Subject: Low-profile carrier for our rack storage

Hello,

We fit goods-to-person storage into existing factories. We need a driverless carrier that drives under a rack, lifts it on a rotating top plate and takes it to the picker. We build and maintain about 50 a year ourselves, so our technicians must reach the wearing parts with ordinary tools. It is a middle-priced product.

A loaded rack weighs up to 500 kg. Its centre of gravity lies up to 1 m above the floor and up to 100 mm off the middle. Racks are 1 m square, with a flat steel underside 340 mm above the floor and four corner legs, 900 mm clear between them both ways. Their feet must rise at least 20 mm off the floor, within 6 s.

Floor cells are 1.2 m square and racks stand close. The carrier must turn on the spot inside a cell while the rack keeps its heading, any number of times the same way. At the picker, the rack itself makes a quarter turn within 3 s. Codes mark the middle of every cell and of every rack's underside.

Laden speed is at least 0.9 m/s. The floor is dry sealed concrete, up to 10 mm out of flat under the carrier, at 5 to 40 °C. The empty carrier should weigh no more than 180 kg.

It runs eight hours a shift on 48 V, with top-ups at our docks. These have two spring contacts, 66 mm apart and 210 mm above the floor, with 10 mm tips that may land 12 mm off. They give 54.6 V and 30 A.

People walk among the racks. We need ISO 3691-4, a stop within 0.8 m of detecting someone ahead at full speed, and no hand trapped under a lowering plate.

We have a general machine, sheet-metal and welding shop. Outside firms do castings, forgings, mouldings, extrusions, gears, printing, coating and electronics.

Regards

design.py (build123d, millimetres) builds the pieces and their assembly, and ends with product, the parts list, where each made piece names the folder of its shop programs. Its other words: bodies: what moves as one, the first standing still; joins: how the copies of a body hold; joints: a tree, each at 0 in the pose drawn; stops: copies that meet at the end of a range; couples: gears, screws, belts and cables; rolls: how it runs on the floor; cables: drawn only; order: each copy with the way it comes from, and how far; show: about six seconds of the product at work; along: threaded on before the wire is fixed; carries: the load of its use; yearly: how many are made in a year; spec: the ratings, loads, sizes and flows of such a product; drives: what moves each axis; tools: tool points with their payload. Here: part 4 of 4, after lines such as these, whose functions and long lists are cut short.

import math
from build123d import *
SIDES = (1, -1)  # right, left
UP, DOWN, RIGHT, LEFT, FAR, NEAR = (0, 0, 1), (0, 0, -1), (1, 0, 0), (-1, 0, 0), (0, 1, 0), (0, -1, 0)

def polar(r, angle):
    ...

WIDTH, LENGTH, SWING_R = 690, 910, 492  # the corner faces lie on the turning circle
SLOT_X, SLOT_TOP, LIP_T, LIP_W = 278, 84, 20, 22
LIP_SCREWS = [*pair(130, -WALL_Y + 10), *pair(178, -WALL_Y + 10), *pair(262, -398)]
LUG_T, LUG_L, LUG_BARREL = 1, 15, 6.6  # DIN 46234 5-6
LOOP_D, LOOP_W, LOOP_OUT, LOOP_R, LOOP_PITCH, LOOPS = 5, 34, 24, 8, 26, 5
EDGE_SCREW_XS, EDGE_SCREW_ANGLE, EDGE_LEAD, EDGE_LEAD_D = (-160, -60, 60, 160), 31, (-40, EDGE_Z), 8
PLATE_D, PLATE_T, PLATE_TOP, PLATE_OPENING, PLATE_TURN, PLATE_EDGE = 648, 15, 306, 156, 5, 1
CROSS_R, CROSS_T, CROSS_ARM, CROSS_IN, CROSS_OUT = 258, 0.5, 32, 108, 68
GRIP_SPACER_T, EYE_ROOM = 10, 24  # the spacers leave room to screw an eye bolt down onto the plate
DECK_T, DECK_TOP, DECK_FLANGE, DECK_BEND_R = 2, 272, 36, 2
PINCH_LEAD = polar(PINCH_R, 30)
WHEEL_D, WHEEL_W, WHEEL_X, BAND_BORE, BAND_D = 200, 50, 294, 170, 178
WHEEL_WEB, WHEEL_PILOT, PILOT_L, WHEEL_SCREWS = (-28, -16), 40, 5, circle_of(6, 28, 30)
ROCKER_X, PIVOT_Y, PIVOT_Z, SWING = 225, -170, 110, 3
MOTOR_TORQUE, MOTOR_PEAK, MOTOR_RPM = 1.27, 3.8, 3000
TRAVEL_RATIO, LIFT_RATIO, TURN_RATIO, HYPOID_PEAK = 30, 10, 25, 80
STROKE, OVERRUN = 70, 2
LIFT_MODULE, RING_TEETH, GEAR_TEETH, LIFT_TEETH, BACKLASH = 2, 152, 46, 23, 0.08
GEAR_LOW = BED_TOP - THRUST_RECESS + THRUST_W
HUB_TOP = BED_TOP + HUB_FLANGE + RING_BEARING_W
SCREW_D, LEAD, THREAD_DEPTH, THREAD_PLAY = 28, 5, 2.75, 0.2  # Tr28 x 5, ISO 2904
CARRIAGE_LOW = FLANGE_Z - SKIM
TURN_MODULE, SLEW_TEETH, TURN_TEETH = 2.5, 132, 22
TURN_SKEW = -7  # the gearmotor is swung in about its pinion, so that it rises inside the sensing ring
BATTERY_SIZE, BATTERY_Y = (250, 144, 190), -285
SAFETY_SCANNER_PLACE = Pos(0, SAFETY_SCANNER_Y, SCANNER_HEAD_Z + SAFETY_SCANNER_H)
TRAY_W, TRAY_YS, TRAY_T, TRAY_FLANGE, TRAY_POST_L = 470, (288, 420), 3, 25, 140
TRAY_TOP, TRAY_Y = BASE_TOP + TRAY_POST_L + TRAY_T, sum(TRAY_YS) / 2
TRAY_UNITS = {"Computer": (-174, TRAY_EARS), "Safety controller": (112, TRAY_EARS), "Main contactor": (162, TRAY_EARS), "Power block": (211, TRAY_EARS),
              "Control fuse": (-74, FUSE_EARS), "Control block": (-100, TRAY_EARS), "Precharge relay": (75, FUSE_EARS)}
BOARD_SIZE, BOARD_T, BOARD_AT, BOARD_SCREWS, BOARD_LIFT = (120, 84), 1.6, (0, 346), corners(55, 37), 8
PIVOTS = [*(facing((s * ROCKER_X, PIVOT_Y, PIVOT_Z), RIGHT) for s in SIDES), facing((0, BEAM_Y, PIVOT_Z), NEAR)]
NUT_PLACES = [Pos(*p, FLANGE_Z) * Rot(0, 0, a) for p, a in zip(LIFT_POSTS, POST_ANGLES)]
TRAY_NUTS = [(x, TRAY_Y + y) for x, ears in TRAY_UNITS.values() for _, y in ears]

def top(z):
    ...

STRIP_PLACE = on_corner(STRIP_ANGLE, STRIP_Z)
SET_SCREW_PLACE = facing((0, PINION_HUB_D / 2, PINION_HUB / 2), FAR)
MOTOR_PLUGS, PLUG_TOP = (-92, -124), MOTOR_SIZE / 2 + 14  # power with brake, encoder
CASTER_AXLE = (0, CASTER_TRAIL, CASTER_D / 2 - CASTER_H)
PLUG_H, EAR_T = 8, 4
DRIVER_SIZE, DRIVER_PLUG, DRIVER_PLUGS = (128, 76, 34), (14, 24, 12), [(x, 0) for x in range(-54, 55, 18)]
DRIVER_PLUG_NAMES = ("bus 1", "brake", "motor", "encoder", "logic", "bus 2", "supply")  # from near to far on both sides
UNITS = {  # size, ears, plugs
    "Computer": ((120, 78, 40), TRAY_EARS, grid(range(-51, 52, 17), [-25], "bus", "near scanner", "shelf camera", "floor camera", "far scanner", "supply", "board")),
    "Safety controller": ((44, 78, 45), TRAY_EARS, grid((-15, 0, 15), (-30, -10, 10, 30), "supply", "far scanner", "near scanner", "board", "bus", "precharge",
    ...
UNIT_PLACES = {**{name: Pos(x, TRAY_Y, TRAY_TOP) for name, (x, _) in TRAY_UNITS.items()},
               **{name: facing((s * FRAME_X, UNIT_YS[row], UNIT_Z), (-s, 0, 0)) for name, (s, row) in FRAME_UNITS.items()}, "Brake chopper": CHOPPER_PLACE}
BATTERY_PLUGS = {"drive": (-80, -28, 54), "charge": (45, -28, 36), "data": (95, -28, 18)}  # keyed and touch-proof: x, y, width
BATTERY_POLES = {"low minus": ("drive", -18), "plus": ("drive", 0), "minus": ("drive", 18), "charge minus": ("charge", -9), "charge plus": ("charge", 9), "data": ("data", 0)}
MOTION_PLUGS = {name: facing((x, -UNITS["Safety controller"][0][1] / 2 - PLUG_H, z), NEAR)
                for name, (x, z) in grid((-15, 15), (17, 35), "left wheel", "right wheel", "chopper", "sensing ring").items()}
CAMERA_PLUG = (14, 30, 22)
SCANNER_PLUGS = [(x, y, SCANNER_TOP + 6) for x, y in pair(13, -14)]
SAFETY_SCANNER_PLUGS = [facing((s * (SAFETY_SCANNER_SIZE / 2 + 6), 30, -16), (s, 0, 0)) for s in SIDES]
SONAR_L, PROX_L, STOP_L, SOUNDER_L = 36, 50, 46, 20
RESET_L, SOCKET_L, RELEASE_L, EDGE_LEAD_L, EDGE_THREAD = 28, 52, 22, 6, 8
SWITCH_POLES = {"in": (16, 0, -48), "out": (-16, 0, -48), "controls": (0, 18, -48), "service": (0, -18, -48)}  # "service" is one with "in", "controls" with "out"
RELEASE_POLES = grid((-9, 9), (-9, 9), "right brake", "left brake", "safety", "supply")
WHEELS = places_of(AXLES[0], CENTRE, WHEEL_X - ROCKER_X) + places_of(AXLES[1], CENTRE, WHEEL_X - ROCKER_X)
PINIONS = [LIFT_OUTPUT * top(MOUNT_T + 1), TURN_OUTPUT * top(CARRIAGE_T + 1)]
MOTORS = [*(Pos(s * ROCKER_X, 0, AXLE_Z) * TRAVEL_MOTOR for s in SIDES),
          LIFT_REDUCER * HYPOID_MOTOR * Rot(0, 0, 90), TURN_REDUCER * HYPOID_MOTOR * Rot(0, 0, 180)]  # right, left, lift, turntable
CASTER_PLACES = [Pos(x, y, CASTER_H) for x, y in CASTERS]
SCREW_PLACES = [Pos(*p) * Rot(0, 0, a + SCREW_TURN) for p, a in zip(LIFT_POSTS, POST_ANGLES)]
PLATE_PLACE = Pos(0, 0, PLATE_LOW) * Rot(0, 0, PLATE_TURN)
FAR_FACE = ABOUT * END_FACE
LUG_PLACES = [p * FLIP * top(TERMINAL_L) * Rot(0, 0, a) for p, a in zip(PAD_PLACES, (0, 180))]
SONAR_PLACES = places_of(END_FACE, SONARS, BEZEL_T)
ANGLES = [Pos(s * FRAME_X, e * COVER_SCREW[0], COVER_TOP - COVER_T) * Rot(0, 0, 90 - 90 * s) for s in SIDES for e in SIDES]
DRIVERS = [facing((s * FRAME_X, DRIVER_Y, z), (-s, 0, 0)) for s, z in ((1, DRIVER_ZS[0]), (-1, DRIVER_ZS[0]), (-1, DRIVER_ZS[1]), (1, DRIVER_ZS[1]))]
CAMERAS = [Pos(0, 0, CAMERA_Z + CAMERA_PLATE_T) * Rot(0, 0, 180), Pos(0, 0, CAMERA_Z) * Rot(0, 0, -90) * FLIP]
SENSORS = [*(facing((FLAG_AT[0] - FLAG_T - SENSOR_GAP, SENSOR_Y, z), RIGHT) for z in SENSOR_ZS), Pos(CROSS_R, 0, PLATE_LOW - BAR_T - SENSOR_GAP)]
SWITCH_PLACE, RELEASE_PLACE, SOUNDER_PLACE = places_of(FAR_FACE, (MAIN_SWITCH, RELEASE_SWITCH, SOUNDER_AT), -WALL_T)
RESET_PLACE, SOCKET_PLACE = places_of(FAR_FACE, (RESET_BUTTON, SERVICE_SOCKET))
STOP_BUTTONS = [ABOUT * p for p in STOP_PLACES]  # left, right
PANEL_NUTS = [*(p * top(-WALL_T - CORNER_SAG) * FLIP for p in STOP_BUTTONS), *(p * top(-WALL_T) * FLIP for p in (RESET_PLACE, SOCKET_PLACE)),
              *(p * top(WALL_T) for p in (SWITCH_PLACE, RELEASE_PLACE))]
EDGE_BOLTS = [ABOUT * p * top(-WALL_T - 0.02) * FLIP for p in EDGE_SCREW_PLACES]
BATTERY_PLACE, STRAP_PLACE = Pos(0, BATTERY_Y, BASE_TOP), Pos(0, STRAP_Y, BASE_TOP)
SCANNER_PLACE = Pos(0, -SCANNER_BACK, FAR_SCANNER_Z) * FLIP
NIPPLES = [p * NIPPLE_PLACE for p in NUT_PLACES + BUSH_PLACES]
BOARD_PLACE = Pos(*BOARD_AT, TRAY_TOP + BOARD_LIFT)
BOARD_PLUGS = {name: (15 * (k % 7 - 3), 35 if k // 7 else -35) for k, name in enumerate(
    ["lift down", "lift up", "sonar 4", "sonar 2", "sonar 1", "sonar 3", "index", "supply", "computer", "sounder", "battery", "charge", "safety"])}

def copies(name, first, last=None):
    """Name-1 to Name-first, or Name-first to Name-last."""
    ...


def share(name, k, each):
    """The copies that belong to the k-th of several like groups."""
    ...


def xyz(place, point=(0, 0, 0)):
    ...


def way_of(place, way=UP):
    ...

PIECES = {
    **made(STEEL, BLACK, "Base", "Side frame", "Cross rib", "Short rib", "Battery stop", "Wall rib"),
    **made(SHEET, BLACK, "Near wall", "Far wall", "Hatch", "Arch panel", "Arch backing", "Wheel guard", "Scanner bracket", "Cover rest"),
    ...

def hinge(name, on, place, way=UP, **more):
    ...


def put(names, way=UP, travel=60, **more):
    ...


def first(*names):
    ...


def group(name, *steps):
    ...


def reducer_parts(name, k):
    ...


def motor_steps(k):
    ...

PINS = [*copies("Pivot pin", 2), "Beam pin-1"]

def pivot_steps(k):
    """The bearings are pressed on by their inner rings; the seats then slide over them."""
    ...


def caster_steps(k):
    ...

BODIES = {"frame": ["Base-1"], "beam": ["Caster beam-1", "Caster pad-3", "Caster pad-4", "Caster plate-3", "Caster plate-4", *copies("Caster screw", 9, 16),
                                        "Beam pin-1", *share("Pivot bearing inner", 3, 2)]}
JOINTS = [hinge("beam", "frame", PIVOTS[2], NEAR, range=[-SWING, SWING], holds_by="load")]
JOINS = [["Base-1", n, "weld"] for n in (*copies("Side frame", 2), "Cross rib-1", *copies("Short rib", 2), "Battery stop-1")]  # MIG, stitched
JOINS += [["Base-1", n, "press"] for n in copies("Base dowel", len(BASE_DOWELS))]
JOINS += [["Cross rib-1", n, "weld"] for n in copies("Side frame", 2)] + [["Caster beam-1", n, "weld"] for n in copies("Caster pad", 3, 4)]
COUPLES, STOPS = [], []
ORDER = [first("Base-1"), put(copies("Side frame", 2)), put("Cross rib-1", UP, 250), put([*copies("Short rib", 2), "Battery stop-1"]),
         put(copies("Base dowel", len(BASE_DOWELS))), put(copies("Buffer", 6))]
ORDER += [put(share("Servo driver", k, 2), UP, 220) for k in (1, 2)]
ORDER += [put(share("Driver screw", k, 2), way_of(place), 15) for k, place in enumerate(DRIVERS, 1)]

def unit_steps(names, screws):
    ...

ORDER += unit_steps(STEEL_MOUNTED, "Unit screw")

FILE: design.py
for k, (side, s) in enumerate(zip(("right", "left"), SIDES), 1):
    rocker, wheel, rotor, out = f"{side} rocker", f"{side} wheel", f"{side} rotor", (s, 0, 0)
    BODIES[rocker] = [*(f"{n}-{k}" for n in ("Rocker arm", "Drive pad", "Caster pad", "Caster plate", "Pivot pin", "Travel reducer", "Servo motor")),
                      *(c for n in ("Caster screw", "Reducer screw", "Motor screw") for c in share(n, k, 4)), *share("Reducer dowel", k, 2), *share("Pivot bearing inner", k, 2)]
    BODIES[wheel] = [f"Travel reducer output-{k}", f"Wheel hub-{k}", f"Tyre band-{k}", f"Tyre-{k}", *share("Wheel screw", k, 6)]
    BODIES[rotor] = [f"Servo rotor-{k}", f"Travel reducer input-{k}"]
    JOINTS += [hinge(rocker, "frame", PIVOTS[k - 1], RIGHT, range=[-SWING, SWING], holds_by="load"),
               hinge(wheel, rocker, WHEELS[k - 1], RIGHT), hinge(rotor, rocker, MOTORS[k - 1], NEAR)]
    JOINS += [[f"Rocker arm-{k}", f"{pad}-{k}", "weld"] for pad in ("Drive pad", "Caster pad")]  # MIG fillets
    JOINS += [[f"Drive pad-{k}", n, "press"] for n in share("Reducer dowel", k, 2)] + [[f"Wheel hub-{k}", f"Tyre band-{k}", "press"]]
    COUPLES.append({"follows": rotor, "drive": wheel, "ratio": s * TRAVEL_RATIO, "between": [f"Travel reducer input-{k}", f"Travel reducer output-{k}"], "unit": True})
    ORDER += [group(f"{side} tyre", first(f"Wheel hub-{k}"), put([f"Tyre band-{k}", f"Tyre-{k}"], out)),
              group(f"{side} gearmotor", first(*reducer_parts("Travel reducer", k)), *motor_steps(k)),
              group(rocker, first(f"Rocker arm-{k}"), put([f"Drive pad-{k}", f"Caster pad-{k}"], DOWN), *pivot_steps(k), put(share("Reducer dowel", k, 2), DOWN, 20),
                    put(f"@{side} gearmotor", DOWN), put(share("Reducer screw", k, 4), UP, 30), *caster_steps(k)),
              put(f"@{rocker}", UP, 300)]
ORDER += [group("beam", first("Caster beam-1"), put(copies("Caster pad", 3, 4), DOWN), *pivot_steps(3), *caster_steps(3), *caster_steps(4)), put("@beam", UP, 300),
          put(copies("Seat screw", 12), UP, 25), put(copies("Wheel guard", 2), UP, 250), put(copies("Guard screw", 8), UP, 15),
          put(copies("Cable duct", 2)), put(share("Duct screw", 1, 2), LEFT, 85), put(share("Duct screw", 2, 2), RIGHT, 85)]
for k, (side, s) in enumerate(zip(("right", "left"), SIDES), 1):  # a wheel comes up through the base, and is bolted through its hatch
    ORDER += [{"put": [f"@{side} tyre"], "path": [[s * (PILOT_L + 1), 0, 0], [0, 0, -WHEEL_D]]}, put(share("Wheel screw", k, 6), (s, 0, 0), 70)]

for k, (arm, body) in enumerate((("Rocker arm-1", "right rocker"), ("Rocker arm-2", "left rocker"), ("Caster beam-1", "beam")), 1):
    JOINS += [[PINS[k - 1], n, "press"] for n in (arm, *share("Pivot bearing inner", k, 2))]
    STOPS += [{"joint": body, "at": at, "between": [arm, f"Buffer-{n}"]} for at, n in ((-SWING, 2 * k - 1), (SWING, 2 * k))]

for k, (place, body) in enumerate(zip(CASTER_PLACES, ("right rocker", "left rocker", "beam", "beam")), 1):
    BODIES[f"swivel {k}"], BODIES[f"caster {k}"] = [f"Caster fork-{k}"], [f"Caster wheel-{k}"]
    JOINTS += [hinge(f"swivel {k}", body, place), hinge(f"caster {k}", f"swivel {k}", place * Pos(*CASTER_AXLE), RIGHT)]

BODIES.update({
    "carriage": ["Carriage-1", *copies("Lift nut", 4), *copies("Guide bush", 4), *copies("Grease nipple", 8), *copies("Flange screw", 32), "Lift flag-1", *copies("Flag screw", 2),
                 "Index bracket-1", *copies("Index screw", 2), "Proximity sensor-2", *copies("Sensor nut", 5, 6), "Turn reducer-1", "Servo motor-4", *share("Motor screw", 4, 4),
                 *share("Hypoid screw", 2, 4), "Slewing inner ring-1", *copies("Slewing dowel", 2), *copies("Slewing screw", 8), "Pinion guard-1", *copies("Pinion guard screw", 2)],
    "turntable": ["Top plate-1", "Slewing outer ring-1", *copies("Plate dowel", 2), *copies("Plate screw", 8), *copies("Index bar", 4), *copies("Bar screw", 16), "Index ring-1", *copies("Grip spacer", 4), *copies("Grip cross", 4)],
    "turn pinion": ["Turn pinion-1", "Turn reducer output-1", "Set screw-2"], "turn rotor": ["Servo rotor-4", "Turn reducer input-1"],
    "ring gear": ["Ring gear-1", "Ring bearing outer-1"],
    "lift pinion": ["Lift pinion-1", "Lift reducer output-1", "Set screw-1"], "lift rotor": ["Servo rotor-3", "Lift reducer input-1"],
    **{f"screw {k}": [f"{n}-{k}" for n in ("Lift screw", "Key", "Screw gear", "Thrust bearing washer", "Screw bearing inner", "Screw washer", "End screw")] for k in range(1, 5)},
})
JOINTS += [{"name": "lift", "type": "slide", "on": "frame", "moves": "carriage", "at": [0, 0, CARRIAGE_LOW], "axis": list(UP), "range": [-OVERRUN, STROKE + OVERRUN]},
           hinge("turntable", "carriage", PLATE_PLACE), hinge("turn pinion", "carriage", PINIONS[1]), hinge("turn rotor", "carriage", MOTORS[3], (*polar(-1, TURN_SKEW), 0)),
           hinge("ring gear", "frame", top(HUB_TOP)), hinge("lift pinion", "frame", PINIONS[0]), hinge("lift rotor", "frame", MOTORS[2], RIGHT),
           *(hinge(f"screw {k}", "frame", place * top(GEAR_LOW)) for k, place in enumerate(SCREW_PLACES, 1))]
STOPS += [{"joint": "lift", "at": -OVERRUN, "between": ["Guide bush-1", "Guide post-1"]}, {"joint": "lift", "at": STROKE + OVERRUN, "between": ["Guide bush-1", "Post washer-5"]}]
COUPLES += [{"follows": "screw 1", "drive": "lift", "ratio": -360 / LEAD, "between": ["Lift screw-1", "Lift nut-1"]},
            {"follows": "ring gear", "drive": "screw 1", "ratio": -GEAR_TEETH / RING_TEETH, "between": ["Ring gear-1", "Screw gear-1"]},
            *({"follows": f"screw {k}", "drive": "ring gear", "ratio": -RING_TEETH / GEAR_TEETH, "between": [f"Screw gear-{k}", "Ring gear-1"]} for k in (2, 3, 4)),
            {"follows": "lift pinion", "drive": "ring gear", "ratio": -RING_TEETH / LIFT_TEETH, "between": ["Lift pinion-1", "Ring gear-1"]},
            {"follows": "lift rotor", "drive": "lift pinion", "ratio": LIFT_RATIO, "between": ["Lift reducer input-1", "Lift reducer output-1"], "unit": True},
            {"follows": "turn pinion", "drive": "turntable", "ratio": -SLEW_TEETH / TURN_TEETH, "between": ["Turn pinion-1", "Slewing outer ring-1"]},
            {"follows": "turn rotor", "drive": "turn pinion", "ratio": TURN_RATIO, "between": ["Turn reducer input-1", "Turn reducer output-1"], "unit": True}]
JOINS += [["Ring gear-1", "Ring bearing outer-1", "press"],
          *(["Lift bed-1", n, "press"] for n in copies("Mount dowel", 2)),
          *(["Slewing inner ring-1", n, "press"] for n in copies("Slewing dowel", 2)), *(["Slewing outer ring-1", n, "press"] for n in copies("Plate dowel", 2)),
          *(["Top plate-1", n, "glue"] for n in ["Index ring-1", *copies("Grip spacer", 4)]), *([f"Grip spacer-{k}", f"Grip cross-{k}", "glue"] for k in range(1, 5)), *(["Deck-1", n, "press"] for n in copies("Deck nut", 4)),
          *(["Cover-1", n, "glue"] for n in copies("Cover angle", 4) + copies("Cover doubler", 2)), *([f"Cover angle-{k}", f"Cover nut-{k}", "press"] for k in range(1, 5)),
          *(["Loop strip-1", n, "weld"] for n in copies("Loop", LOOPS)),  # TIG plug welds from behind
          ["Loop strip-1", "Loop rail-1", "weld"],  # TIG tacks
          ["Centre ring-1", "Shelf window-1", "glue"], ["Gear hub-1", "Floor window-1", "glue"],  # silicone
          ["Near wall-1", "Cover rest-1", "weld"], ["Far wall-1", "Cover rest-2", "weld"], ["Near wall-1", "Wall rib-1", "weld"], ["Far wall-1", "Wall rib-2", "weld"],  # MIG stitches
          *(["Tray-1", n, "press"] for n in copies("Tray nut", len(TRAY_NUTS))), ["Battery-1", "Battery foam-1", "glue"],
          ["Deck-1", "Sensing ring-1", "glue"], ["Camera-2", "Lens baffle-1", "glue"],  # their own adhesive tape
          ["Near wall-1", "Arch backing-1", "weld"]]  # spot welds

# Every screw in the running gear, the lift and the turntable is set with medium threadlocker, which has no join of its own
# Dowels are m6 and bearing rings have their catalogue tolerances; both are drawn at the nominal size

# Service: a wheel is unbolted through its hatch and drops out below. The cover lifts off over the plate; the end walls then slide off and bare
# the fuses, the tray and the scanners. With the near scanner's bracket and the strap off, the battery is unplugged, lifted over the lip
# and drawn out by its handle; plate and deck stay on. For greasing, the lift is down, the main switch off and the plate lifted off by its eyes:
# nipples and gears are then reached from above, and no hand goes under a raised plate.
STRIP_OUT = way_of(STRIP_PLACE)
ORDER += [
    *(group(f"screw {k}", first(f"Lift screw-{k}"), put(f"Key-{k}", way_of(place, RIGHT), 15), put(f"Screw gear-{k}", DOWN),
            put(f"Lift nut-{k}", UP, 125, lead=LEAD, at=xyz(NUT_PLACES[k - 1])), put(f"Grease nipple-{k}", way_of(NIPPLES[k - 1]), 10)) for k, place in enumerate(SCREW_PLACES, 1)),
    *(group(f"bush {k}", first(f"Guide bush-{k}"), put(f"Grease nipple-{k + 4}", way_of(place), 10)) for k, place in enumerate(NIPPLES[4:], 1)),
    group("ring gear", first("Ring gear-1"), put(["Ring bearing outer-1", "Ring bearing inner-1"], DOWN, 25)),
    group("lift gearbox", first("Motor mount-1"), put(reducer_parts("Lift reducer", 1)), put(share("Hypoid screw", 1, 4), DOWN, 20), put("Lift pinion-1", DOWN, 45),
          put("Set screw-1", way_of(PINIONS[0] * SET_SCREW_PLACE), 10), *motor_steps(3)),
    group("sensor stand", first("Sensor stand-1"), put(["Safety sensor-1", "Proximity sensor-1"], LEFT, 25), put(["Sensor nut-1", "Sensor nut-3"], RIGHT, 20), put(["Sensor nut-2", "Sensor nut-4"], LEFT, 40)),
    group("lift", first("Lift bed-1"), put("Gear hub-1"), put("@ring gear"), put("Clamp ring-1"), put(copies("Hub screw", 4)), put("Floor window-1"),
          *(put([f"Thrust bearing seat-{k}", f"Thrust bearing washer-{k}"]) for k in range(1, 5)), *(put(f"@screw {k}") for k in range(1, 5)),
          *(put([f"Screw bearing outer-{k}", f"Screw bearing inner-{k}"], DOWN, 20) for k in range(1, 5)),
          put(copies("Guide post", 4)), put(copies("Screw washer", 4) + copies("Post washer", 4), DOWN, 10), put(copies("End screw", 4) + copies("Post screw", 4), DOWN, 25),
          put(copies("Mount dowel", 2)), put("@lift gearbox"), put(copies("Mount screw", 2), DOWN, 40), put("@sensor stand"), put(copies("Stand screw", 2), UP, 15),
          *(put(f"@bush {k}", UP, 130) for k in range(1, 5)), put(copies("Post washer", 5, 8)), put(copies("Post screw", 5, 8), UP, 25)),
    put("@lift", UP, 300), put(copies("Bed screw", 8), UP, 25),
    group("cameras", first("Camera plate-1"), *(step for k, way in ((1, UP), (2, DOWN)) for step in (put([f"Camera-{k}", f"Ring light-{k}"], way), put(share("Camera screw", k, 2), way, 10))),
          put("Lens baffle-1", DOWN, 10)),
    put(copies("Mast spacer", 4)), put("@cameras", UP, 120), put(copies("Mast spacer", 5, 8)), put("Centre ring-1"), put(copies("Ring screw", 4), UP, 15),
    put("Shelf window-1"),
    group("carriage", first("Carriage-1"), put(reducer_parts("Turn reducer", 1), DOWN), put(share("Hypoid screw", 2, 4), UP, 20), *motor_steps(4), put("Turn pinion-1"),
          put("Set screw-2", way_of(PINIONS[1] * SET_SCREW_PLACE), 10), put("Lift flag-1", DOWN), put(copies("Flag screw", 2), DOWN, 15), put("Index bracket-1"),
          put(copies("Index screw", 2), UP, 15), put("Proximity sensor-2"), put("Sensor nut-5"), put("Sensor nut-6", DOWN)),
    group("slewing bearing", first("Slewing inner ring-1", "Slewing outer ring-1"), put(copies("Slewing dowel", 2), DOWN), put(copies("Plate dowel", 2))),
    put("@carriage", UP, 160), put(copies("Flange screw", 32), UP, 25), put("@slewing bearing"), put(copies("Slewing screw", 8)),
    put("Pinion guard-1"), put(copies("Pinion guard screw", 2), UP, 20),
    group("near scanner", first("Scanner bracket-1"), put("Safety scanner-1", FAR), put(copies("Safety scanner screw", 4), UP, 15)),
    group("far scanner", first("Far bracket-1"), put("Scanner-1", FAR), put(copies("Scanner screw", 4), NEAR, 10)),
    put("Lip-1"), put(copies("Lip screw", len(LIP_SCREWS)), UP, 30), put("@far scanner", UP, 150), put(share("Bracket screw", 2, 2), UP, 15),
    group("tray", first("Tray-1"), put(copies("Tray nut", len(TRAY_NUTS)), DOWN, 10), *unit_steps(TRAY_UNITS, "Tray unit screw"),
          put(copies("Board spacer", 4)), put("IO board-1"), put(copies("Board screw", 4), UP, 10)),
    put(copies("Deck spacer", 4)), put(copies("Deck spacer", 5, 8)), put(copies("Tray spacer", 4)), put("@tray", UP, 120), put(copies("Tray screw", 4), UP, 20),
    group("far wall", first("Far wall-1"), put(["Cover rest-2", "Wall rib-2"], NEAR, 30),
          *(put(f"Stop button-{k}", way_of(place), 50) for k, place in enumerate(STOP_BUTTONS, 1)), put(["Reset button-1", "Service socket-1"], FAR, 35),
          put(["Main switch-1", "Brake release-1", "Sounder-1"], NEAR, 35), *(put(f"Panel nut-{k}", way_of(place), 50) for k, place in enumerate(PANEL_NUTS, 1)),
          put(copies("Sounder screw", 4), FAR, 10), put("Safety edge-1", FAR, 20), *(put(f"Edge screw-{k}", way_of(place), 10) for k, place in enumerate(EDGE_BOLTS, 1))),
    group("deck", first("Deck-1"), put(copies("Deck nut", 2), LEFT, 10), put(copies("Deck nut", 3, 4), RIGHT, 10), put("Sensing ring-1", UP, 20)),
    put("@far wall", FAR, 340), put(share("Wall screw", 3, 4), RIGHT, 15), put(share("Wall screw", 4, 4), LEFT, 15),
    put("@deck", UP, 80), put("Deck screw-1", RIGHT, 15), put("Deck screw-4", LEFT, 15), put(copies("Deck screw with thread lock", 4), UP, 15),
    group("plate", first("Top plate-1"), put(copies("Index bar", 4), DOWN, 20), put(copies("Bar screw", 16), UP, 30), put("Index ring-1", DOWN, 20),
          put(copies("Grip spacer", 4), UP, 20), put(copies("Grip cross", 4), UP, 10)),
    put("@plate"), put(copies("Plate screw", 8), UP, 25),
    group("battery", first("Battery-1"), put("Battery foam-1")), {"put": ["@battery"], "path": [[0, 0, LIP_T + 1], [0, -260, 0]]},
    {"put": ["Battery strap-1"], "path": [[0, 0, LIP_T + 1], [0, -140, 0]]}, put(copies("Strap screw", 2), UP, 15),
    {"put": ["@near scanner"], "path": [[0, 0, LIP_T + 1], [0, -100, 0]]}, put(share("Bracket screw", 1, 2), UP, 15),
    group("loops", first("Loop strip-1"), put(copies("Loop", LOOPS), STRIP_OUT, 20), put("Loop rail-1", way_of(STRIP_PLACE, (0.6, 0, 0.8)), 20)),
    group("pads", first("Pad carrier-1"), put(copies("Charging pad", 2), NEAR, 20), put(copies("Pad screw", 4) + copies("Terminal post", 2), FAR, 25),
          put(copies("Cable lug", 2), FAR, 10), put(copies("Lug screw", 2), FAR, 10)),
    group("near wall", first("Near wall-1"), put(["Arch backing-1", "Wall rib-1", "Cover rest-1"], FAR, 30), put("Arch panel-1", NEAR, 20), put(copies("Arch screw", 4), NEAR, 10),
          put("@pads", FAR, 20), put(copies("Carrier screw", 4), NEAR, 15), put(copies("Sonar bezel", 2), NEAR, 10), put(copies("Sonar", 4), NEAR, 40), put(copies("Sonar nut", 4), FAR, 40),
          put("@loops", STRIP_OUT, 20), put(copies("Strip screw", 2), way_of(STRIP_PLACE, DOWN), 10)),
    put("@near wall", NEAR, 340),
    *(step for k, way in ((1, RIGHT), (2, LEFT)) for step in (
        put(f"Hatch-{k}", way, 20), put([*share("Hatch screw", k, 4), *share("Wall screw", k, 4), f"Deck screw-{k + 1}"], way, 15))),
    *(group(f"angle {k}", first(f"Cover angle-{k}"), put(f"Cover nut-{k}", way_of(place, LEFT), 10)) for k, place in enumerate(ANGLES, 1)),
    group("cover", first("Cover-1"), put(copies("Cover doubler", 2), DOWN, 40), *(put(f"@angle {k}", DOWN, 40) for k in range(1, 5))), put("@cover", UP, 80),
    *(put(share("Cover screw", k, 2), way, 15) for k, way in ((1, RIGHT), (2, LEFT))),
]


# ================================================================ cables
# The harness is bundled, and tied in the two ducts and at the tray; ties, sleeves and crimps are left out
BEND, HEADER_H = 3.5, 7  # bend radius in cable diameters; height of the board's sockets
PLUS, MINUS, FEED, CHARGE_PLUS, CHARGE_MINUS = (7, "red rubber"), (7, "black rubber"), (6, "black rubber"), (6, "red rubber"), (6, "black rubber")
LOW_PLUS, LOW_MINUS, LOW_FEED = (3, "red rubber"), (3, "black rubber"), (4, "black rubber")
MOTOR_LEADS, DATA, SAFETY, SIGNAL = [(6, "orange rubber"), (5, "green rubber")], (5, "blue rubber"), (4, "yellow rubber"), (4, "grey rubber")


def terminal(place, point, way=UP):
    """Where a cable ends, and the way in which it leaves."""
    return Vector(xyz(place, point)), Vector(way_of(place, way))


def plug(name, which):
    size, _, plugs = UNITS[name]
    return terminal(UNIT_PLACES[name], (*plugs[which], size[2] + PLUG_H))


def motion_plug(name):
    return terminal(UNIT_PLACES["Safety controller"] * MOTION_PLUGS[name], (0, 0, 0))


def driver_plug(k, name, side=1):
    """A plug of driver k, from 1 to 4; a lead that is looped through leaves by its lower side, -1."""
    ends = [terminal(DRIVERS[k - 1], (x, side * DRIVER_PLUG[1] / 2, DRIVER_SIZE[2] + DRIVER_PLUG[2] / 2), (0, side, 0)) for x, _ in DRIVER_PLUGS]
    return sorted(ends, key=lambda end: end[0].Y)[DRIVER_PLUG_NAMES.index(name)]


def motor_plug(k, n):
    return terminal(MOTORS[k - 1], (0, PLUG_TOP, MOTOR_PLUGS[n]), FAR)


def pole(name):
    which, along = BATTERY_POLES[name]
    x, y, _ = BATTERY_PLUGS[which]
    return terminal(BATTERY_PLACE, (x + along, y, BATTERY_SIZE[2] + PLUG_H))


def switch_lug(name):
    """The heavy lugs point up, the service lug toward its socket, and the lead to the controls straight back."""
    point, way = {"controls": ((0, 0, 0), DOWN), "service": ((-5, 0, 3), LEFT)}.get(name, ((0, 5, 3), FAR))
    return terminal(SWITCH_PLACE * Pos(*SWITCH_POLES[name]), point, way)


def release_lug(name):
    return terminal(RELEASE_PLACE, (*RELEASE_POLES[name], -RELEASE_L), DOWN)


def socket(name):
    return terminal(BOARD_PLACE, (*BOARD_PLUGS[name], BOARD_T + HEADER_H))


def tail(place, length):
    return terminal(place, (0, 0, -length), DOWN)


def station(body, point, way):
    return [body, [round(v, 2) for v in point], [round(v, 3) for v in way.normalized()]]


def run(d, start, route, end):
    """A run that stays with the frame. Each word of its route is a straight: z250 goes to that height, x or xy to the far end's x, or x and y."""
    points = [start[0]]
    for word in route.split():
        axes = word.rstrip("-0123456789")
        goal = [float(word[1:])] * 3 if axes != word else end[0]
        points.append(Vector([new if axis in axes else old for axis, old, new in zip("xyz", points[-1], goal)]))
    through, r = [station("frame", *start)], BEND * d
    for a, b, c in zip(points, points[1:], points[2:]):
        u, v = (b - a).normalized(), (c - b).normalized()
        through += [station("frame", b - u * r, u), station("frame", b + (v - u) * r * (1 - math.sqrt(0.5)), u + v), station("frame", b + v * r, v)]
    return [*through, station("frame", end[0], -end[1])]


def cable(kind, start, route, end):
    return {"d": kind[0], "finish": kind[1], "through": run(kind[0], start, route, end)}


def looped(kind, body, start, turn_z, tie, route="", end=None):
    """Leaves a moving body upright, turns in a free half circle at turn_z and is held again at tie."""
    (point, way), tie = start, Vector(tie)
    a, b = (Vector(p.X, p.Y, turn_z) for p in (point, tie))
    loop = [station(body, point, way), station(body, a, way), station(body, (a + b) / 2 + way * (b - a).length / 2, b - a), station("frame", b, -way)]
    return {"d": kind[0], "finish": kind[1], "through": loop + (run(kind[0], (tie, -way), route, end) if end else [station("frame", tie, -way)])}


TURN_TIES = [(motor_plug(4, n)[0].X, TRAY_YS[0] - 4, TRAY_TOP - TRAY_FLANGE + 7) for n in (0, 1)]
INDEX_TIE, ROCKER_LOOP_Z, TURN_LOOP_Z, INDEX_LOOP_Z = (CROSS_R, -30, 240), 148, 125, 200
SONAR_TAILS = [tail(p, SONAR_L) for p in SONAR_PLACES]
STOP_TAILS = [terminal(p, (0, 10.5, 8 - STOP_L), FAR) for p in STOP_BUTTONS]
EDGE_TAIL = tail(FAR_FACE * Pos(*EDGE_LEAD), EDGE_LEAD_L)

PINCH_TAIL = tail(Pos(*PINCH_LEAD, DECK_TOP), DECK_T + 1)
PAD_LUGS = [terminal(p, (LUG_L, 0, LUG_BARREL / 2), RIGHT) for p in LUG_PLACES]
SOCKET_LUGS = [terminal(SOCKET_PLACE, (s * 10.5, 0, 5 - SOCKET_L), (s, 0, 0)) for s in SIDES]  # plus, minus
CAMERA_TAILS = [terminal(p, CAMERA_PLUG, FAR) for p in CAMERAS]
NEAR_SCANNER_TAILS = [terminal(SAFETY_SCANNER_PLACE * p, (0, 0, 0)) for p in SAFETY_SCANNER_PLUGS]  # fields and supply, data
FAR_SCANNER_TAILS = [terminal(SCANNER_PLACE, p) for p in SCANNER_PLUGS]

CABLES = [
    # 48 V to the drives
    cable(PLUS, pole("plus"), "z264 x-216 y x-270 z x", plug("Fuse holder", "in")),
    cable(PLUS, plug("Fuse holder", "out"), "x-270 y-204 z264 y333 x y z", switch_lug("in")),
    cable(PLUS, switch_lug("out"), "z264 y x z", plug("Main contactor", "in")),
    cable(PLUS, plug("Main contactor", "out"), "z252 xy z", plug("Power block", "plus")),
    cable(MINUS, pole("minus"), "z264 x228 y-135 x294 y309 z210 x z264 y z", plug("Power block", "minus")),
    cable(LOW_PLUS, plug("Main contactor", "precharge in"), "z237 y309 x108 y x z", plug("Precharge relay", "in")),
    cable(LOW_PLUS, plug("Precharge relay", "out"), "z246 xy z", plug("Main contactor", "precharge out")),
    cable(FEED, plug("Power block", "driver 1"), "z231 x z177 y z", driver_plug(1, "supply")),
    cable(FEED, plug("Power block", "driver 2"), "z255 x-240 z171 y x z", driver_plug(2, "supply")),
    cable(FEED, plug("Power block", "driver 3"), "z264 x-240 z180 y z225 x z", driver_plug(3, "supply")),
    cable(FEED, plug("Power block", "driver 4"), "z234 y x z", driver_plug(4, "supply")),
    cable(FEED, plug("Power block", "chopper"), "z231 y432 z108 y387 x y z", plug("Brake chopper", "supply")),
    # 24 V supply
    cable(LOW_PLUS, switch_lug("controls"), "y387 z216 x-42 y345 x y z", plug("Control fuse", "in")),
    cable(LOW_PLUS, plug("Control fuse", "out"), "z216 y315 x-270 z258 y z x", plug("Converter", "plus")),
    cable(LOW_MINUS, pole("low minus"), "z249 x-213 y-258 x-255 y z x", plug("Converter", "minus")),
    cable(LOW_FEED, plug("Converter", "out"), "x-270 y-138 z246 y306 x y z", plug("Control block", "in")),
    cable(LOW_FEED, plug("Control block", "board"), "z224 xy z", socket("supply")),
    cable(LOW_FEED, plug("Control block", "computer"), "z236 xy z", plug("Computer", "supply")),
    cable(LOW_FEED, plug("Control block", "safety"), "z225 y z255 x z", plug("Safety controller", "supply")),
    cable(LOW_FEED, plug("Control block", "driver 1"), "z225 x-63 z177 y297 x246 z147 y267 x y z", driver_plug(1, "logic")),
    cable(LOW_FEED, plug("Control block", "driver 2"), "z225 x-246 z165 y264 x y z", driver_plug(2, "logic")),
    cable(LOW_FEED, plug("Control block", "driver 3"), "z225 x-240 y x z", driver_plug(3, "logic")),
    cable(LOW_FEED, plug("Control block", "driver 4"), "z237 y273 z265 x225 y x261 z225 x z", driver_plug(4, "logic")),
    # brake release
    cable(LOW_FEED, plug("Control block", "release"), "z x y", release_lug("supply")),
    cable(LOW_FEED, release_lug("right brake"), "y405 x87 y327 z183 y297 x252 z153 y x z", driver_plug(1, "brake")),
    cable(LOW_FEED, release_lug("left brake"), "y396 z192 x-249 y342 z159 y x z", driver_plug(2, "brake")),
    cable(SAFETY, release_lug("safety"), "y396 x57 y x z", plug("Safety controller", "release")),
    # charging
    cable(CHARGE_PLUS, PAD_LUGS[0], "x78 z264 y-321 x237 y z x", plug("Charge contactor", "in")),
    cable(CHARGE_PLUS, plug("Charge contactor", "out"), "x258 y x", plug("Charge fuse", "in")),
    cable(CHARGE_PLUS, plug("Charge fuse", "out"), "x228 z255 y x z", pole("charge plus")),
    cable(CHARGE_MINUS, PAD_LUGS[1], "x-72 z264 x y z", pole("charge minus")),
    cable(PLUS, SOCKET_LUGS[0], "x", switch_lug("service")),
    cable(MINUS, SOCKET_LUGS[1], "x167 z265 xy z", plug("Power block", "service")),
    # motors
    *(looped(MOTOR_LEADS[n], rocker, motor_plug(k, n), ROCKER_LOOP_Z, driver_plug(k, name)[0])
      for k, rocker in enumerate(("right rocker", "left rocker"), 1) for n, name in enumerate(("motor", "encoder"))),
    cable(MOTOR_LEADS[0], motor_plug(3, 0), "y282 x z228 y z", driver_plug(3, "motor")),
    cable(MOTOR_LEADS[1], motor_plug(3, 1), "y276 x-234 z222 y x z", driver_plug(3, "encoder")),
    looped(MOTOR_LEADS[0], "carriage", motor_plug(4, 0), TURN_LOOP_Z, TURN_TIES[0], "z228 x228 y x z", driver_plug(4, "motor")),
    looped(MOTOR_LEADS[1], "carriage", motor_plug(4, 1), TURN_LOOP_Z, TURN_TIES[1], "z221 xy z", driver_plug(4, "encoder")),
    # drive bus and stop circuit
    cable(SAFETY, plug("Computer", "bus"), "z258 y297 x-258 y z228 x z", driver_plug(3, "bus 2")),
    cable(SAFETY, driver_plug(3, "bus 1"), "z219 x-261 z174 x z", driver_plug(2, "bus 1")),
    cable(SAFETY, driver_plug(2, "bus 2"), "z144 x-237 y291 x243 y x z", driver_plug(1, "bus 2")),
    cable(SAFETY, driver_plug(1, "bus 1"), "z174 x261 z219 x z", driver_plug(4, "bus 1")),
    cable(SAFETY, driver_plug(4, "bus 2"), "z243 y285 x y z", plug("Safety controller", "bus")),
    cable(SAFETY, STOP_TAILS[0], "z273 y423 x z243 y z", plug("Safety controller", "left stop")),
    cable(SAFETY, STOP_TAILS[1], "z258 xy z", plug("Safety controller", "right stop")),
    cable(SAFETY, EDGE_TAIL, "y426 x93 z96 y375 z165 x243 z210 x189 y327 z243 x y z", plug("Safety controller", "edge")),
    cable(SAFETY, tail(RESET_PLACE, RESET_L), "y z264 x z", plug("Safety controller", "reset")),
    cable(SAFETY, NEAR_SCANNER_TAILS[0], "x84 z258 y-327 x249 y-141 x294 y291 x228 z213 x z243 y z", plug("Safety controller", "near scanner")),
    cable(SAFETY, FAR_SCANNER_TAILS[0], "z42 x48 y267 z162 x144 z192 y296 z243 y x z", plug("Safety controller", "far scanner")),
    cable(SAFETY, plug("Safety controller", "contactor"), "z241 xy z", plug("Main contactor", "coil")),
    cable(SAFETY, plug("Safety controller", "precharge"), "z241 xy z", plug("Precharge relay", "coil")),
    cable(MOTOR_LEADS[1], driver_plug(1, "encoder", -1), "z69 y258 x z y", motion_plug("right wheel")),
    cable(MOTOR_LEADS[1], driver_plug(2, "encoder", -1), "z69 y258 x z y", motion_plug("left wheel")),
    cable(SAFETY, PINCH_TAIL, "z252 y190 z y291 x y", motion_plug("sensing ring")),
    cable(SAFETY, plug("Brake chopper", "ready"), "z93 y273 z x y", motion_plug("chopper")),
    cable(SIGNAL, socket("safety"), "z245 xy z", plug("Safety controller", "board")),
    # data
    cable(DATA, NEAR_SCANNER_TAILS[1], "x-64 z264 y-216 x-279 y276 z219 x z255 y z", plug("Computer", "near scanner")),
    cable(DATA, FAR_SCANNER_TAILS[1], "z51 x-51 y282 z147 x-87 z255 xy z", plug("Computer", "far scanner")),
    cable(DATA, CAMERA_TAILS[0], "y-48 x-51 y z258 x z", plug("Computer", "shelf camera")),
    cable(DATA, CAMERA_TAILS[1], "x-72 y171 x y285 z240 y z", plug("Computer", "floor camera")),
    cable(SIGNAL, socket("computer"), "z236 xy z", plug("Computer", "board")),
    # outputs and sensors
    cable(SIGNAL, socket("sounder"), "z y351 x-84 y396 x y", tail(SOUNDER_PLACE, SOUNDER_L)),
    cable(SIGNAL, socket("battery"), "z237 y318 z267 x300 y-201 z210 x228 z246 y x z", pole("data")),
    cable(SIGNAL, socket("charge"), "z252 y351 x225 y258 x285 y-138 x246 y z x", plug("Charge contactor", "coil")),
    cable(SAFETY, tail(SENSORS[0], PROX_L), "x-48 z204 x-273 z252 y306 z213 x-75 y276 x y z", socket("lift down")),
    cable(SIGNAL, tail(SENSORS[1], PROX_L), "x-267 z255 y z213 x z", socket("lift up")),
    looped(SIGNAL, "carriage", tail(SENSORS[2], PROX_L), INDEX_LOOP_Z, INDEX_TIE, "z264 x288 y258 x228 y x z", socket("index")),
    cable(SIGNAL, SONAR_TAILS[0], "y-369 z264 y-327 x243 y-207 x306 y198 z234 x225 y267 x y z", socket("sonar 1")),
    cable(SIGNAL, SONAR_TAILS[1], "y-369 z258 y-213 x-279 y210 z219 x-228 y270 x-180 y x z", socket("sonar 2")),
    cable(SIGNAL, SONAR_TAILS[2], "y-321 z258 x243 y-135 x288 y261 x228 y306 x y273 z225 y z", socket("sonar 3")),
    cable(SIGNAL, SONAR_TAILS[3], "y-309 z264 y-222 x-285 y210 z213 x-228 y270 x y z", socket("sonar 4")),
]

PAYLOAD = 500
PLANETARY_YIELD, HYPOID_YIELD, SPUR_YIELD, SCREW_YIELD = 0.9, 0.85, 0.96, 0.3
LIFT_GEARING, TURN_GEARING = LIFT_RATIO * GEAR_TEETH / LIFT_TEETH, TURN_RATIO * SLEW_TEETH / TURN_TEETH
TURN_GAIN = TURN_GEARING * HYPOID_YIELD * SPUR_YIELD
# Current limits set in the drivers, as motor torque. Travel: 1029 N, less 103 of rolling drag, drive the laden 700 kg at 1.32 m/s2. Lift: what its stops bear.
# Turntable: 200 N m, where the grip crosses pass 357; the pinion's 1.35 kN then bends its shaft with 63 MPa and presses its key with 50.
TRAVEL_LIMIT, LIFT_LIMIT, TURN_LIMIT = (min(torque, MOTOR_PEAK) for torque in (1.5 * MOTOR_TORQUE, 1.5 * MOTOR_TORQUE, 200 / TURN_GAIN))
RAMP = 1.0  # m/s2
# In braking the reducer's losses and the drag add to the motor, so it has a lower limit: 2 x 1.2 x 30 / 0.9 / 0.1 + 103 = 903 N, or 1.29 m/s2 laden.
BRAKING_LIMIT = 1.2  # N m at the motor
# The vehicle runs straight and turns on the spot, and only there does the turntable run. Steering is held to this speed times rate of turn.
SIDEWAYS_LIMIT = 0.3  # m/s2
CREEP = 0.15  # m/s in reverse and at the dock: 17 mm to stop, less than the safety edge gives


def drive(joint, k, gain, step, peak):
    """gain: what the joint gives for each N m of the motor; step: how far it moves for each turn of the motor."""
    return {"joint": joint, "by": [f"Servo motor-{k}", f"Servo rotor-{k}"], "rated": round(MOTOR_TORQUE * gain), "peak": round(peak * gain),
            "speed": round(MOTOR_RPM / 60 * step, 1), "brake": True}


product = {
    "name": "Low-profile AGV with lifting and rotating top plate",
    "yearly": 50,
    "pieces": PIECES,
    "bodies": BODIES,
    "joins": JOINS,
    "joints": JOINTS,
    "stops": STOPS,
    "couples": COUPLES,
    "drives": [*(drive(wheel, k, TRAVEL_RATIO * PLANETARY_YIELD, 360 / TRAVEL_RATIO, TRAVEL_LIMIT) for k, wheel in enumerate(("right wheel", "left wheel"), 1)),
               drive("lift", 3, LIFT_GEARING * HYPOID_YIELD * SPUR_YIELD ** 2 * SCREW_YIELD * 2000 * math.pi / LEAD, LEAD / LIFT_GEARING, LIFT_LIMIT),
               drive("turntable", 4, TURN_GAIN, 360 / TURN_GEARING, TURN_LIMIT)],
    "tools": [{"on": "Top plate-1", "at": [0, 0, PLATE_TOP], "payload_kg": PAYLOAD}],
    "rolls": {"along": list(NEAR), "wheels": [["right wheel", "Tyre-1"], ["left wheel", "Tyre-2"], *([f"caster {k}", f"Caster wheel-{k}"] for k in range(1, 5))]},
    # 48 V rail, 60 A: battery, 60 A fuse, main switch, main contactor, power block (10 mm2); five branches fused at 20 A (2 x 2.5 mm2) to the drivers and the brake chopper.
    #   The chopper lies on the drivers' side of the contactor. If the battery refuses current it closes at 57 V, above the full pack's 54.6 and under the drivers' 70,
    #   and takes 17 A or 985 W; a laden stop returns 384 J and 754 W at most. Its ready contact goes to the safety controller, which allows no travel without it.
    #   The precharge relay bridges the open contactor with 22 ohm for a second (2.5 A at most) before it closes.
    # 24 V rail, 6 A: the converter, fed from behind the main switch through the 5 A control fuse (0.75 mm2) and so never cut by a stop, feeds the control block.
    #   Its 2 A branches: computer (1 A with both cameras), IO board (0.4 A), safety controller (1.1 A with both scanners and two coils),
    #   the logic and brake supply of each driver (4 x 0.4 A), and the brake release.
    # 3.3 V rail, 0.5 A: the IO board's regulator, for its controller and CAN transceiver.
    # Charging, 54.6 V 30 A: pads, posts and lugs, charge contactor (coil on the board's "charge" output; open off the dock), 40 A charge fuse, battery (6 mm2).
    #   The service socket lies on the battery's side of the main switch, behind the 60 A fuse (10 mm2): a hand charger revives a flat pack with no contactor in its way.
    # Servo motors 1 to 4 (right wheel, left wheel, lift, turntable; 11 A, 33 A peak) hang on servo drivers 1 to 4 (12 A, 35 A peak):
    #   the orange cable carries the three phases (1.5 mm2) and the 24 V brake from the driver's brake output, the green one the encoder.
    #   From drivers 1 and 2 a second green cable takes the wheel's sine and cosine on to the safety controller's speed monitor.
    # The yellow bus runs from the computer through drivers 3, 2, 1 and 4 to the safety controller, with CAN, quick stop and both channels of safe torque off.
    # Obstacle stop: the safety scanner's two outputs, or the far scanner's, make the safety controller call a quick stop. The motors brake along RAMP, within BRAKING_LIMIT
    #   (1.05 s and 0.55 m from full speed), and feed the battery or the chopper; at standstill, or after 1.3 s, safe torque off follows and the brakes close.
    #   The contactor stays closed, and the vehicle goes on 2 s after the field is clear. The long field is 0.9 m: 0.15 s of response, the stop, a tenth more, and 0.1 m.
    # Fields: the safety controller picks them from the speed and direction that it measures, through the scanner's paired inputs; for turning and lowering both ends count.
    #   The board only asks for the short docking field, on two high-side lines (6 mA each) that stand opposite and that it reads back. The field is granted up to CREEP.
    #   Lines that agree (a broken wire, a shorted switch) give the long field and a fault; so do more than CREEP in reverse or on the short field, and more than SIDEWAYS_LIMIT.
    # Reverse lock: the safety sensor finds the lift down. Its two outputs cross the board on tracks of their own, from the "lift down" socket to the "safety" socket,
    #   and so reach the safety controller, which allows reverse only while both are on, and tells the computer over the bus.
    # Lift stop: the deck gives 4 mm at most before the sensing ring switches; the lift stops within 1 mm (12.5 mm/s, 50 ms), of the 8 that the ring gives, and may then only rise.
    # Emergency stop: either stop button or the safety edge gives the same quick stop, then also opens the main contactor, and latches. Only the reset button re-arms it,
    #   if the contactor's mirror contact has opened. Encoders and CAN stay alive on 24 V.
    # Brake release: its key puts 24 V straight on both wheel brakes, at the "brake" plugs of drivers 1 and 2, and holds the safety controller in its stop; the vehicle is then pushed by hand.
    # Scanners and cameras go to the computer (blue). Sonars 1 to 4, which the board fires together by one synchronising line, the proximity sensors (lift up, index),
    #   the sounder and the battery's BMS each have a grey cable to a socket of the board.
    "cables": CABLES,
    "order": ORDER,
    "carries": [{"on": ["Top plate-1"], "newtons": round(PAYLOAD * 9.81)}],
    "show": [{"move": {"roll": 300}, "seconds": 1.2}, {"move": {"lift": STROKE}, "seconds": 1.5}, {"move": {"turntable": 180}, "seconds": 1.5},
             {"move": {"roll": 0}, "seconds": 1.2}, {"move": {"lift": 0}, "seconds": 1}],
    "spec": {"size": [WIDTH, None, PLATE_TOP + GRIP_SPACER_T], "grams": 180000, "volts": 48, "run_hours": 8},
}
